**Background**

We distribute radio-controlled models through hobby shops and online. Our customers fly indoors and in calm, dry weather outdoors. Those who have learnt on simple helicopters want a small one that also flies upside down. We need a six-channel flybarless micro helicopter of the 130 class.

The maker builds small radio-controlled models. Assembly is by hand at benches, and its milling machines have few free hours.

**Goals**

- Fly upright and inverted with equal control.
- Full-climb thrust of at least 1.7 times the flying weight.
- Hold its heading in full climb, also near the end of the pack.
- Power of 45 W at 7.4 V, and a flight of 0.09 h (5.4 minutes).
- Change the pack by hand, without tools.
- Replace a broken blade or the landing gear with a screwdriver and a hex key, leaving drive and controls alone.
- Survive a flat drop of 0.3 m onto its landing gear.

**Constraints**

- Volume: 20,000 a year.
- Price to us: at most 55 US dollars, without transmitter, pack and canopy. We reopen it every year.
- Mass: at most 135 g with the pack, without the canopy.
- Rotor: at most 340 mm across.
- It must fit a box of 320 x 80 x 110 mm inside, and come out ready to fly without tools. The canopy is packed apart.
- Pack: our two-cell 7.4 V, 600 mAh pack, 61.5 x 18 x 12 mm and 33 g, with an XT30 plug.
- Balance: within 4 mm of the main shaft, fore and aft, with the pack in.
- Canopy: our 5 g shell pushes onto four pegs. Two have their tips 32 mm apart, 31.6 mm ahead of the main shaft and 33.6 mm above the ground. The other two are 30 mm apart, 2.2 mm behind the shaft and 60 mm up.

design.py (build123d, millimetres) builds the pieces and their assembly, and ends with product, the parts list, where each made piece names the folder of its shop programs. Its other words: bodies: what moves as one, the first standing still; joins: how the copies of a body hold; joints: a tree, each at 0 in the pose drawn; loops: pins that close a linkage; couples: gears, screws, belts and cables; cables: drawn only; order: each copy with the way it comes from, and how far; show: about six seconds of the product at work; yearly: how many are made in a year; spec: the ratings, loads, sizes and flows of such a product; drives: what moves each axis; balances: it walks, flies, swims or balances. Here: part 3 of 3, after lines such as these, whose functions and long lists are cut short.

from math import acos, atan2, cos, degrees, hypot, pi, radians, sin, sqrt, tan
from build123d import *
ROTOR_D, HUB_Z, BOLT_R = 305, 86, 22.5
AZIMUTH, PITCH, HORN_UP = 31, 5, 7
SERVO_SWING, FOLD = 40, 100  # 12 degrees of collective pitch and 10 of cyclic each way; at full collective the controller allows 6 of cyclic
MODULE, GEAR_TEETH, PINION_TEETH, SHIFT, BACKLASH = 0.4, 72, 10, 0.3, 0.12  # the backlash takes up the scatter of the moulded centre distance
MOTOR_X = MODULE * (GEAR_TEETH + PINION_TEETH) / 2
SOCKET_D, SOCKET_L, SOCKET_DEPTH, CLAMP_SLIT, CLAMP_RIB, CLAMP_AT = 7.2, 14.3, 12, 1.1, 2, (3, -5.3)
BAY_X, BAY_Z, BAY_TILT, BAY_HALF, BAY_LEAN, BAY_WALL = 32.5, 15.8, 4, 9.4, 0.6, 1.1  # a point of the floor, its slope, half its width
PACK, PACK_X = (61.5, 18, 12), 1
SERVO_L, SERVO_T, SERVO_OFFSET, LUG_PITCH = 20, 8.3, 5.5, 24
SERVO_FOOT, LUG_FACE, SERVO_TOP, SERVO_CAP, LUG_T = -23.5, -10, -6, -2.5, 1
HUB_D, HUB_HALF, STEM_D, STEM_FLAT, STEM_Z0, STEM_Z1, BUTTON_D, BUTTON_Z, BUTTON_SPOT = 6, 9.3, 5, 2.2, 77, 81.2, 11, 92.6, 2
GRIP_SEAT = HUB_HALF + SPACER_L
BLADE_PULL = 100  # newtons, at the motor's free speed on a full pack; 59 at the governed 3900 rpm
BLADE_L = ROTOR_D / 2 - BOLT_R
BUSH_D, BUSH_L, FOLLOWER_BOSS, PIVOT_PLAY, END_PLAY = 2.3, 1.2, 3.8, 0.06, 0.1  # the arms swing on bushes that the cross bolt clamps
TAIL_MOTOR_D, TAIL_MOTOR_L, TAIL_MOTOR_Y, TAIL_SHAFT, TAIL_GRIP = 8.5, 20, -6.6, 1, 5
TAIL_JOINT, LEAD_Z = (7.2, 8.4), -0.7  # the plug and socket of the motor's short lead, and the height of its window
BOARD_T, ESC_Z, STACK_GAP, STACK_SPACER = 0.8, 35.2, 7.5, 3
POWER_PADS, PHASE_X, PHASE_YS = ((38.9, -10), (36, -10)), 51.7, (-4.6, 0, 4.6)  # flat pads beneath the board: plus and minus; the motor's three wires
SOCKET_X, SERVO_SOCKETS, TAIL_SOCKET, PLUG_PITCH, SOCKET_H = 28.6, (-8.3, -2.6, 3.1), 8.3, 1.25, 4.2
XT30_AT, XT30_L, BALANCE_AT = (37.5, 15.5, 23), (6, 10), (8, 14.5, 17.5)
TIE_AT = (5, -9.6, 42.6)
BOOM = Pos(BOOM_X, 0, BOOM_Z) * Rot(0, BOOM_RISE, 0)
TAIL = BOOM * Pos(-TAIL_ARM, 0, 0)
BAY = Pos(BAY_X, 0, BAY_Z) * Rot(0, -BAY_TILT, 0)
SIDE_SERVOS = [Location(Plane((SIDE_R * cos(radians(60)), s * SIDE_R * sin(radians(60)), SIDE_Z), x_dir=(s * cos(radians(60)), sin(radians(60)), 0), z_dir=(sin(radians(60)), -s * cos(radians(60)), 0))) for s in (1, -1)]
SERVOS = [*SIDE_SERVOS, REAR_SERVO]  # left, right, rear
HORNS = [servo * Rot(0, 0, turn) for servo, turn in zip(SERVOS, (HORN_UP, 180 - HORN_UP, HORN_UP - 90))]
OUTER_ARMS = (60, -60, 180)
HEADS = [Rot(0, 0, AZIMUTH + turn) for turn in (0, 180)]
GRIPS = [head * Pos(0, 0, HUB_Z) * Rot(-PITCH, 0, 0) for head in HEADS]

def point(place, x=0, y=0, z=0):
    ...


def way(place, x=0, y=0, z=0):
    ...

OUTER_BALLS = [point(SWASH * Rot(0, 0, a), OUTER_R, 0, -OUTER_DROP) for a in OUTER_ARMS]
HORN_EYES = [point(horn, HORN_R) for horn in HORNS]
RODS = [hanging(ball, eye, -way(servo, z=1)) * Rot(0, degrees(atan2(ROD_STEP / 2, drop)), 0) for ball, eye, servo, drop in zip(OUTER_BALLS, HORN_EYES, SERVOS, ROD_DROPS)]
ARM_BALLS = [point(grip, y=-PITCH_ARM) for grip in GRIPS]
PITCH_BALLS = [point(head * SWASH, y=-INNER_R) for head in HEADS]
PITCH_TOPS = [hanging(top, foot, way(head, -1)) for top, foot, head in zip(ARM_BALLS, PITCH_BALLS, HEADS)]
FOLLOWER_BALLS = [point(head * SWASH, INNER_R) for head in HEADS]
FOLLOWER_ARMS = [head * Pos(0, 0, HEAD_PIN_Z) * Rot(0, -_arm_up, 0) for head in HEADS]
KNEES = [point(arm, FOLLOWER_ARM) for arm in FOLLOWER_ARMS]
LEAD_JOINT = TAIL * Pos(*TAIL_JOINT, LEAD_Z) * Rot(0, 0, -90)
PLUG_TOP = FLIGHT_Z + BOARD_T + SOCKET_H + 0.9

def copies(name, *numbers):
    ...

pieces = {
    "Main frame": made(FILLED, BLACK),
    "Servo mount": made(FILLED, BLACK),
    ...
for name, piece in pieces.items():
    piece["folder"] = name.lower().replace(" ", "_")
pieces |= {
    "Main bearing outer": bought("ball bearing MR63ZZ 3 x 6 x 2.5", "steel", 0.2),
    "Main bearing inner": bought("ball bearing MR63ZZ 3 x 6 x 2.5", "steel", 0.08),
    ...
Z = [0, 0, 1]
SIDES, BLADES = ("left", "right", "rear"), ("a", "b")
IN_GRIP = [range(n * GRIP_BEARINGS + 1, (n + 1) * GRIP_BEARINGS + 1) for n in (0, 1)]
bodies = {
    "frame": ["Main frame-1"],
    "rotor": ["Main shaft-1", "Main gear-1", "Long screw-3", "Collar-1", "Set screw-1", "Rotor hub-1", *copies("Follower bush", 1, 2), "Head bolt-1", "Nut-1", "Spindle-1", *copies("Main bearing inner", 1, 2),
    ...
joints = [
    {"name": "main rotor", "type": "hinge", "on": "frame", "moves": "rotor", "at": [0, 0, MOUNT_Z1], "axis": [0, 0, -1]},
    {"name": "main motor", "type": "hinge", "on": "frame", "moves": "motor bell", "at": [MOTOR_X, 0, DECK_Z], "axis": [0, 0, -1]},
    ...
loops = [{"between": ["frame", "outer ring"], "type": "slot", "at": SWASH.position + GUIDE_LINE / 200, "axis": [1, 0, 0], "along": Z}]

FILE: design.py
drives = [
    {"joint": "main rotor", "by": ["Motor stator-1", "Motor bell-1"], "rated": 0.05, "peak": 0.12, "speed": 3900 * 6},  # hovering asks 0.02 N m at 7 degrees; 12 degrees lift 2.5 N and ask 0.04
    {"joint": "tail rotor", "by": ["Tail motor can-1", "Tail motor shaft-1"], "rated": 0.001, "peak": 0.002, "speed": 41000 * 6},  # 1 A gives 0.27 N at the tail (0.23 N on a flat pack), against 0.21 N that full collective asks
]
for n, (side, horn_place, ball, eye) in enumerate(zip(SIDES, HORNS, OUTER_BALLS, HORN_EYES), 1):
    bodies[f"{side} horn"] = [f"Servo output-{n}", f"Servo horn-{n}", f"Short screw-{n}"]
    bodies[f"{side} rod"] = [f"Side rod-{n}" if n < 3 else "Rear rod-1", f"Ball socket-{n}"]
    lifting = way(horn_place, 1).cross(Vector(Z)).normalized()  # a positive turn raises the horn
    joints += [
        {"name": f"{side} servo", "type": "hinge", "on": "frame", "moves": f"{side} horn", "at": point(horn_place, z=SERVO_CAP), "axis": lifting, "range": [-SERVO_SWING - HORN_UP, SERVO_SWING - HORN_UP]},
        {"name": f"{side} rod", "type": "ball", "on": "outer ring", "moves": f"{side} rod", "at": ball, "axis": (ball - eye).normalized()},
    ]
    loops.append({"between": [f"{side} horn", f"{side} rod"], "type": "ball", "at": eye})  # a Z bend that turns and leans in a round throat
    drives.append({"joint": f"{side} servo", "by": [f"Servo case-{n}", f"Servo output-{n}"], "rated": 0.03, "peak": 0.06, "speed": 750})
for n, (name, head_place, grip_place) in enumerate(zip(BLADES, HEADS, GRIPS), 1):
    bodies[f"grip {name}"] = [f"Blade grip-{n}", *copies("Grip bearing outer", *IN_GRIP[n - 1]), f"Link ball-{n}", f"Blade bolt-{n}"]
    bodies[f"blade {name}"] = [f"Main blade-{n}"]
    bodies[f"pitch link {name}"] = [f"Pitch rod-{n}", *copies("Ball socket", 2 * n + 2, 2 * n + 3)]
    bodies[f"follower arm {name}"] = [f"Follower arm-{n}", f"Follower pin-{n}"]
    bodies[f"follower link {name}"] = [f"Follower link-{n}"]
    joints += [
        {"name": f"pitch {name}", "type": "hinge", "on": "rotor", "moves": f"grip {name}", "at": point(grip_place, GRIP_SEAT), "axis": way(grip_place, -1)},
        {"name": f"lag {name}", "type": "hinge", "on": f"grip {name}", "moves": f"blade {name}", "at": point(grip_place, BOLT_R), "axis": way(grip_place, z=1), "range": [-FOLD, FOLD], "holds_by": [f"Blade grip-{n}", f"Main blade-{n}"]},
        {"name": f"pitch link {name}", "type": "ball", "on": f"grip {name}", "moves": f"pitch link {name}", "at": ARM_BALLS[n - 1], "axis": (ARM_BALLS[n - 1] - PITCH_BALLS[n - 1]).normalized()},
        {"name": f"follower {name}", "type": "hinge", "on": "rotor", "moves": f"follower arm {name}", "at": point(FOLLOWER_ARMS[n - 1], y=-STEM_FLAT - BUSH_L / 2), "axis": way(head_place, y=1)},
        {"name": f"knee {name}", "type": "hinge", "on": f"follower arm {name}", "moves": f"follower link {name}", "at": KNEES[n - 1], "axis": way(head_place, y=1)},
    ]
    loops += [{"between": ["inner ring", f"pitch link {name}"], "type": "ball", "at": PITCH_BALLS[n - 1]}, {"between": ["inner ring", f"follower link {name}"], "type": "ball", "at": FOLLOWER_BALLS[n - 1]}]

# Every screw and stud that runs in metal gets thread locker, but for the blade bolts, which have a nylon patch
joins = [
    ["Main bearing outer-1", "Main frame-1", "press"], ["Main bearing outer-2", "Servo mount-1", "press"],
    ["Pinion-1", "Motor bell-1", "press"], ["Tail propeller-1", "Tail motor shaft-1", "press"], ["Tail motor can-1", "Tail holder-1", "press"],
    ["Tail holder-1", "Tail boom-1", "glue"], ["Tail boom-1", "Main frame-1", "clamp"],
    ["Foam pad-1", "Landing gear-1", "glue"],
    ["Battery-1", "Main frame-1", "rests"],  # it lies against the nose's stop, and the foam pad presses it onto the hoops
    ["Main bearing inner-2", "Main shaft-1", "press"],  # a push fit; the ring's own balls hold it endwise
    ["Pivot race-1", "Inner ring-1", "press"], ["Swash bearing inner-1", "Inner ring-1", "glue"], ["Swash bearing outer-1", "Outer ring-1", "press"], ["Outer ring-1", "Swash bearing outer-1", "stake"],
    *[[f"Grip bearing outer-{k}", f"Blade grip-{n}", "press"] for n in (1, 2) for k in IN_GRIP[n - 1]],
    *[[f"Follower pin-{n}", f"Follower arm-{n}", "press"] for n in (1, 2)],
    *[[part, "ESC board-1", "solder"] for part in ("Stacking socket-1", "Signal socket-1", *copies("Stack spacer", 1, 2))],
    *[[part, "Flight board-1", "solder"] for part in ("Stacking header-1", "Signal header-1", "Radio module-1", "Tail socket-1", *copies("Servo socket", 1, 2, 3))],
    *[[f"Servo plug-{n}", f"Servo socket-{n}", "press"] for n in (1, 2, 3)], ["Tail plug-1", "Tail socket-1", "press"], ["Lead plug-1", "Lead socket-1", "press"], ["Battery plug-1", "Power plug-1", "press"],  # plugs, held by their contacts' friction
    ["Sensor cover-1", "Flight board-1", "glue"],
]


def put(*names, by=None, travel=15, **more):
    """One step of the order: the copies come in from the direction by."""
    return {"put": list(names), **({"from": by, "travel": travel} if by is not None else {}), **more}


def group(name, *steps):
    return {"group": name, "steps": list(steps)}


UP, UNDER, LEFT, RIGHT, AHEAD = [0, 0, 1], [0, 0, -1], [0, 1, 0], [0, -1, 0], [1, 0, 0]
SPAN, CHORD = [way(h, 1) for h in HEADS], [way(h, y=-1) for h in HEADS]
ROD_NAMES = ("Side rod-1", "Side rod-2", "Rear rod-1")
order = [
    put("Main frame-1"),
    put("Main bearing outer-1", "Main bearing inner-1", by=UNDER),
    group("motor", put("Motor stator-1", "Motor bell-1"), put("Pinion-1", by=UNDER)),
    put("@motor", by=UP, travel=30),
    put(*copies("Motor screw", 1, 2), by=UNDER, travel=25),
    group("shaft", put("Main shaft-1"), put("Collar-1", by=UP, travel=30), put("Set screw-1", by=CHORD[0])),
    # The shaft is pushed into the upper bearing on the bench, over a tube that backs the inner ring; it then slides through the lower one
    group("mount", put("Servo mount-1"), put("Main bearing outer-2", "Main bearing inner-2", by=UP, travel=25), put("@shaft", by=UP, travel=50)),
    put("@mount", by=UP, travel=35),
    put(*copies("Long screw", 1, 2), by=UP, travel=30),
    *[step for n, servo in enumerate(SERVOS, 1) for step in (
        group(f"servo {n}", put(f"Servo case-{n}", f"Servo output-{n}"), put(f"Servo horn-{n}", by=way(servo, z=1)), put(f"Short screw-{n}", by=way(servo, z=1))),
        put(f"@servo {n}", by=way(servo, z=-1), travel=30),
        put(*copies("Screw", 2 * n - 1, 2 * n), by=way(servo, z=-1), travel=20))],
    put("Main gear-1", by=UNDER),
    put("Long screw-3", by=CHORD[0], travel=25),
    group("outer ring", put("Swash bearing inner-1", "Swash bearing outer-1"), put("Outer ring-1", by=UNDER), *[put(f"Swash ball-{n}", by=way(Rot(0, 0, a), 1)) for n, a in enumerate(OUTER_ARMS, 1)]),
    group("swashplate", put("Inner ring-1"), put("Pivot race-1", "Pivot ball-1", by=UP), *[put(f"Link ball-{n}", by=w) for n, w in zip((3, 4, 5, 6), CHORD + SPAN)], put("@outer ring", by=UNDER)),
    put("@swashplate", by=UP, travel=25),
    *[step for n, rod in enumerate(ROD_NAMES, 1) for step in (put(rod, in_place="threaded"), put(f"Ball socket-{n}", by=way(RODS[n - 1], z=1)))],
    group("head", put("Rotor hub-1"), put("Spindle-1", by=SPAN[0], travel=30),
          *[step for n, span, chord in zip((1, 2), SPAN, CHORD) for step in (
              put(f"Damper-{n}", by=span), put(f"Spacer-{n}", by=span),
              group(f"grip {n}", put(f"Blade grip-{n}"), put(f"Link ball-{n}", by=-span), *[put(f"Grip bearing outer-{k}", f"Grip bearing inner-{k}", by=span, travel=20) for k in IN_GRIP[n - 1]]),
              put(f"@grip {n}", by=span, travel=25), put(f"Catch washer-{n}", by=span), put(f"Spindle screw-{n}", by=span))]),
    put("@head", by=UP),
    *[step for n, chord, fastener in zip((1, 2), CHORD, ("Head bolt-1", "Nut-1")) for step in (put(f"Follower bush-{n}", by=chord), put(f"Follower arm-{n}", by=chord), put(fastener, by=chord))],
    *[step for n, span, chord, top in zip((1, 2), SPAN, CHORD, PITCH_TOPS) for step in (
        put(f"Follower link-{n}", by=span), put(f"Follower pin-{n}", by=chord),
        group(f"pitch link {n}", put(f"Pitch rod-{n}"), put(f"Ball socket-{2 * n + 2}", by=way(top, z=1)), put(f"Ball socket-{2 * n + 3}", by=way(top, z=-1))),
        put(f"@pitch link {n}", by=(chord - span).normalized()))],
    group("tail", put("Tail holder-1"), put("Tail motor can-1", "Tail motor shaft-1", by=LEFT, travel=30), put("Keeper screw-1", by=LEFT), put("Tail propeller-1", by=RIGHT), put("Tail boom-1", by=way(BOOM, 1)),
          put("Tail fin-1", by=LEFT), put(*copies("Short screw", 4, 5), by=LEFT)),
    put("@tail", by=way(BOOM, -1), travel=20),
    put("Long screw-4", by=RIGHT, travel=20),
    put("Lead plug-1", by=LEFT),  # it hangs on the long lead, which goes through frame, boom and holder with this plug first
    put("Lead socket-1", by=LEFT),
    group("power board", put("ESC board-1"), put("Stacking socket-1", "Signal socket-1", by=UP), put(*copies("Stack spacer", 1, 2), by=UP)),
    put("@power board", by=UP, travel=25),
    group("flight board", put("Flight board-1"), put("Radio module-1", by=UNDER), put("Stacking header-1", "Signal header-1", by=UNDER), *[put(name, by=UP) for name in (*copies("Servo socket", 1, 2, 3), "Tail socket-1")], put("Sensor cover-1", by=UP)),
    put("@flight board", by=UP),
    put(*copies("Stack screw", 1, 2), by=UP, travel=20),
    put(*copies("Servo plug", 1, 2, 3), "Tail plug-1", by=UP),
    put("Cable tie-1", in_place="tied"),
    put("Power plug-1", by=LEFT),  # it hangs on its lead, as the pack's two plugs do
    group("landing gear", put("Landing gear-1"), put("Foam pad-1", by=UNDER, travel=5)),
    put("@landing gear", by=UNDER, travel=25),
    put(*copies("Screw", 7, 8, 9, 10), by=UNDER, travel=35),
    *[step for n, grip_place in enumerate(GRIPS, 1) for step in (put(f"Main blade-{n}", by=way(grip_place, 1)), put(f"Blade bolt-{n}", by=way(grip_place, z=1)))],
    put("Battery-1", by=way(BAY, -1), travel=85),  # from behind, its leads trailing, up to the stop
    put("Pack strap-1", in_place="tied"),
    put("Balance plug-1", by=LEFT),
    put("Battery plug-1", by=[-1, 0, 0], travel=6),
]


def wire(d, colour, points, start, end):
    """A wire on the frame through the points; it leaves along start and arrives along end."""
    points = [Vector(p) for p in points]
    ways = [Vector(start), *[(b - p).normalized() + (p - a).normalized() for a, p, b in zip(points, points[1:], points[2:])], Vector(end)]
    return {"d": d, "finish": f"{colour} rubber", "through": [["frame", p, w.normalized()] for p, w in zip(points, ways)]}


def servo_lead(servo, out, row, route, socket_y):
    """Signal, plus and minus side by side, from the end of the servo's foot to its plug; out and row are in the servo's axes."""
    root = Vector(2.6 * out[0], SERVO_L / 2 - SERVO_OFFSET + 0.2, SERVO_FOOT + 1.6)
    return [wire(0.7, colour, [point(servo, *(root + Vector(row) * (0.75 * k))), *[Vector(p) + Vector(across) * (0.75 * k) for p, across in route], (SOCKET_X, socket_y + PLUG_PITCH * k, PLUG_TOP)], way(servo, *out), UNDER)
            for k, colour in zip((-1, 0, 1), ("#f08a3c", "#c8372d", "#5a3020"))]


# Rails
#   7.4 V, 10 A (15 A peak): pack -> XT30 pair, the only isolator -> red and black lead -> 15 A fuse on the ESC board -> bridge of six transistors -> three phase wires -> main motor (no brake; back-EMF in place of an encoder)
#   7.4 V, 1.2 A: ESC board -> right header, four pins -> resettable fuse on the flight board (holds 1.5 A, trips at 3; the stalled motor draws 4) -> tail plug -> pair inside the boom -> lead plug -> tail motor -> tail transistor
#   5 V, 2 A: step-down converter on the ESC board -> left header, three pins -> flight board -> three servo plugs -> servos (each with its own potentiometer and amplifier)
#   3.3 V, 0.1 A: a regulator on each board, straight from the pack -> the ESC's processor; the flight processor, six-axis sensor and radio module
#   Protection: the flight board measures the pack, and from 3.5 V a cell flashes its lamp and warns by radio; under 3.3 V a cell the ESC lowers the rotor's speed over 20 s, so that the helicopter sinks under control.
#     The ESC governs the rotor to 3900 rpm, and cuts the motor on a stall. A flight pack has no protection board of its own.
#   Stop: throttle hold or loss of signal ends the throttle pulse (left header) and the tail transistor's drive. The balance lead serves the charger alone.
TIE, XT30 = Vector(TIE_AT), Vector(XT30_AT)
ACROSS_TIE, SLANT = (0.45, 0.9, 0), (-0.5, 0.87, 0)
ALONG_LEFT, ALONG_RIGHT = [way(servo, z=1) for servo in SIDE_SERVOS]
UNDER_ESC, TAIL_PAIR = ESC_Z - 0.85, ((0.35, "#c8372d"), (-0.35, "black"))
past_tower = lambda z: [((-11, -7.2, 44 + z), SLANT), ((-6, -4.8, 44.4 + z), LEFT), ((-2.4, -4.5, 44.3 + z), LEFT), ((1.2, -6.6, 43.6 + z), ACROSS_TIE), (TIE + (0, 0, z), ACROSS_TIE)]
cables = [
    *servo_lead(SERVOS[1], (1, 0.2, 0), Z, [((-18.3, -12, 57), ALONG_RIGHT), ((-18.2, -10.6, 53), AHEAD), ((-16.5, -10.4, 47), SLANT), *past_tower(-1), ((13, -14, 37.5), ACROSS_TIE), ((22, -16, 35.5), LEFT), ((28.5, -15.5, 40), LEFT),
                            ((27.5, -15, 49), LEFT), ((27.6, -14, 53.6), LEFT), ((28.2, -10, 54), LEFT)], SERVO_SOCKETS[0]),
    *servo_lead(SERVOS[2], (0, 1, 0), AHEAD, [((-34.6, -13, 55.4), UP), ((-30, -14.6, 55.4), UP), ((-24.6, -15, 53.4), UP), ((-21, -12.8, 47.8), UP), ((-16.5, -10.6, 44), SLANT), *past_tower(0), ((11, -12.2, 39.6), LEFT), ((17, -12.4, 39.6), LEFT),
                            ((22, -11.4, 47), LEFT), ((24, -8.5, 55), LEFT), ((27.4, -5, 55.4), LEFT)], SERVO_SOCKETS[1]),
    *servo_lead(SERVOS[0], (-1, 0.2, 0), Z, [((-18.3, 12, 57), ALONG_LEFT), ((-18.2, 9.6, 53.4), AHEAD), ((-17, 6, 50), AHEAD), ((-16.5, -2, 48.6), AHEAD), *past_tower(1), ((11, -11.6, 41.4), LEFT),
                            ((16.4, -11.6, 41.8), LEFT), ((20.5, -10.6, 48), LEFT), ((23, -7.5, 57), LEFT), ((27.2, -1, 55.6), LEFT)], SERVO_SOCKETS[2]),
    *[wire(0.7, colour, [point(TAIL, 0.6, TAIL_MOTOR_Y + TAIL_MOTOR_L, LEAD_Z + 1.7 * k), point(TAIL, 3.9, 17.3, LEAD_Z + 1.7 * k), point(LEAD_JOINT, -6, 0, 1.7 * k)], way(TAIL, y=1), way(TAIL, y=-1)) for k, colour in TAIL_PAIR],
    *[wire(0.7, colour, [point(LEAD_JOINT, 1.3, 0, 1.7 * k), point(TAIL, 6.5, 3.8, LEAD_Z + k), point(TAIL, 7.1, 1.3, LEAD_Z + k), point(TAIL, 9.6, 0, LEAD_Z + k), point(TAIL, 14, 0, k - 0.4), point(TAIL, 30, 0, k), point(BOOM, 0, 0, k),
                         point(BOOM, SOCKET_L + 1.1, 0, k), (-14, 4, 45 + k), (-6, 4.6, 44 + k), (-2.4, 4.6, 43.6 + k), (3, 7.6, 43 + k), (12, 11.4, 42 + k), (23, 13.4 + k, 46), (27.6, 14.6 + k, 53.6), (29, 11 + k, 54),
                         (SOCKET_X, TAIL_SOCKET + k * PLUG_PITCH / 0.7, PLUG_TOP)], way(TAIL, y=-1), UNDER)
      for k, colour in TAIL_PAIR],
    *[wire(1.4, colour, [(PHASE_X, y, UNDER_ESC), *loop, (46, 14 + k, 37.5 + k), (30, 14 + k, 39), (MOTOR_X + 7.8 - 1.1 * k, 11.9 + 0.5 * k, 38.4), (MOTOR_X + 5.4 - 1.15 * k, 6.6 + 0.55 * k, 38.2)], (1, 0.1, 0), (-0.5, -1, 0))
      for k, colour, y, loop in zip((0, 1.5, 3), ("#d8504a", "#7f9ce0", "black"), PHASE_YS, ([(56.6, -3, 34.6), (60.2, 2.4, 36.2), (59, 9, 37.4), (53.6, 13, 37.4)], [(57.4, 0.8, 34.3), (63.2, 4, 34.2), (64, 10.6, 34.4), (57.6, 14.8, 36.2)], [(56.4, 6, 34.4), (59.4, 10.4, 34.8), (58.2, 15.4, 37.6), (53, 17.4, 39.8)]))],

    *[wire(1.6, colour, [(*pad, UNDER_ESC), *route, (53, XT30.Y, XT30.Z + z), XT30 + (XT30_L[1], 0, z)], (0.1, -1, -0.1), (-1, 0, 0))
      for z, colour, pad, route in zip((2.5, -2.5), ("#d8504a", "black"), POWER_PADS, (
          [(40.6, -14.8, 32.4), (45.4, -16, 27.4), (52, -13.6, 22.6), (57.6, -10.2, 17.4), (61, -2, 15.2), (62, 7, 15.8), (61.4, 13, 19.4), (58, 15.2, 24)],
          [(37.4, -15, 32), (42.4, -16.2, 26), (49.4, -13.8, 21.2), (55.4, -10.2, 16.8), (59, -2, 15.2), (59.8, 6, 15.6), (58, 12.8, 18)]))],
    *[wire(1.6, colour, [point(BAY, PACK_X - BAY_X, 3.5, 6 + k), (-5, 8.5, 19.4 + k), (-2, 17, 20 + k), (10, 19, 21.6 + k), (20, 16, 23 + k * 1.5), XT30 + (-XT30_L[0], 0, 2 * k)], (-1, 0.2, 0), (1, 0, 0)) for k, colour in ((1.25, "#d8504a"), (-1.25, "black"))],
    *[wire(0.8, colour, [point(BAY, PACK_X - BAY_X, 7, 4 + k), (-2, 10.4, 17.4 + k), (0, 14, 17.5 + 1.6 * k), Vector(BALANCE_AT) + (-3.75, 0, 2.5 * k)], (-1, 0.2, 0), (1, 0, 0)) for k, colour in ((1, "black"), (0, "white"), (-1, "#c8372d"))],
]
servos = lambda left, right, rear: {"left servo": left, "right servo": right, "rear servo": rear}
product = {
    "name": "Flybarless micro helicopter",
    "yearly": 20000,
    "pieces": pieces,
    "bodies": bodies,
    "joins": joins,
    "joints": joints,
    "loops": loops,
    "couples": [{"follows": "main motor", "drive": "main rotor", "ratio": -GEAR_TEETH / PINION_TEETH, "between": ["Pinion-1", "Main gear-1"]}],
    "drives": drives,
    "balances": True,
    "cables": cables,
    "order": order,
    "show": [
        {"move": {**servos(-27, -27, -27), "main rotor": 90, "tail rotor": 360}, "seconds": 1},
        {"move": {**servos(11, 11, 11), "main rotor": 270, "tail rotor": 1080}, "seconds": 1},
        {"move": {**servos(8, 8, -24), "main rotor": 540, "tail rotor": 2160}, "seconds": 1, "steady": True},
        {"move": {**servos(-17, 15, -1), "main rotor": 900, "tail rotor": 3960}, "seconds": 1.2, "steady": True},
        {"move": {**servos(0, 0, 0), "main rotor": 1800, "tail rotor": 7200}, "seconds": 1.8, "steady": True},
    ],
    "spec": {"grams": 120, "volts": 7.4, "watts": 45, "run_hours": 0.09,  # an estimate: 125 g flying, less the canopy
             "loads": [{"on": f"Main blade-{n}", "newtons": BLADE_PULL, "way": span, "at": point(grip_place, BOLT_R + BLADE_L / 2)} for n, span, grip_place in zip((1, 2), SPAN, GRIPS)]},
}
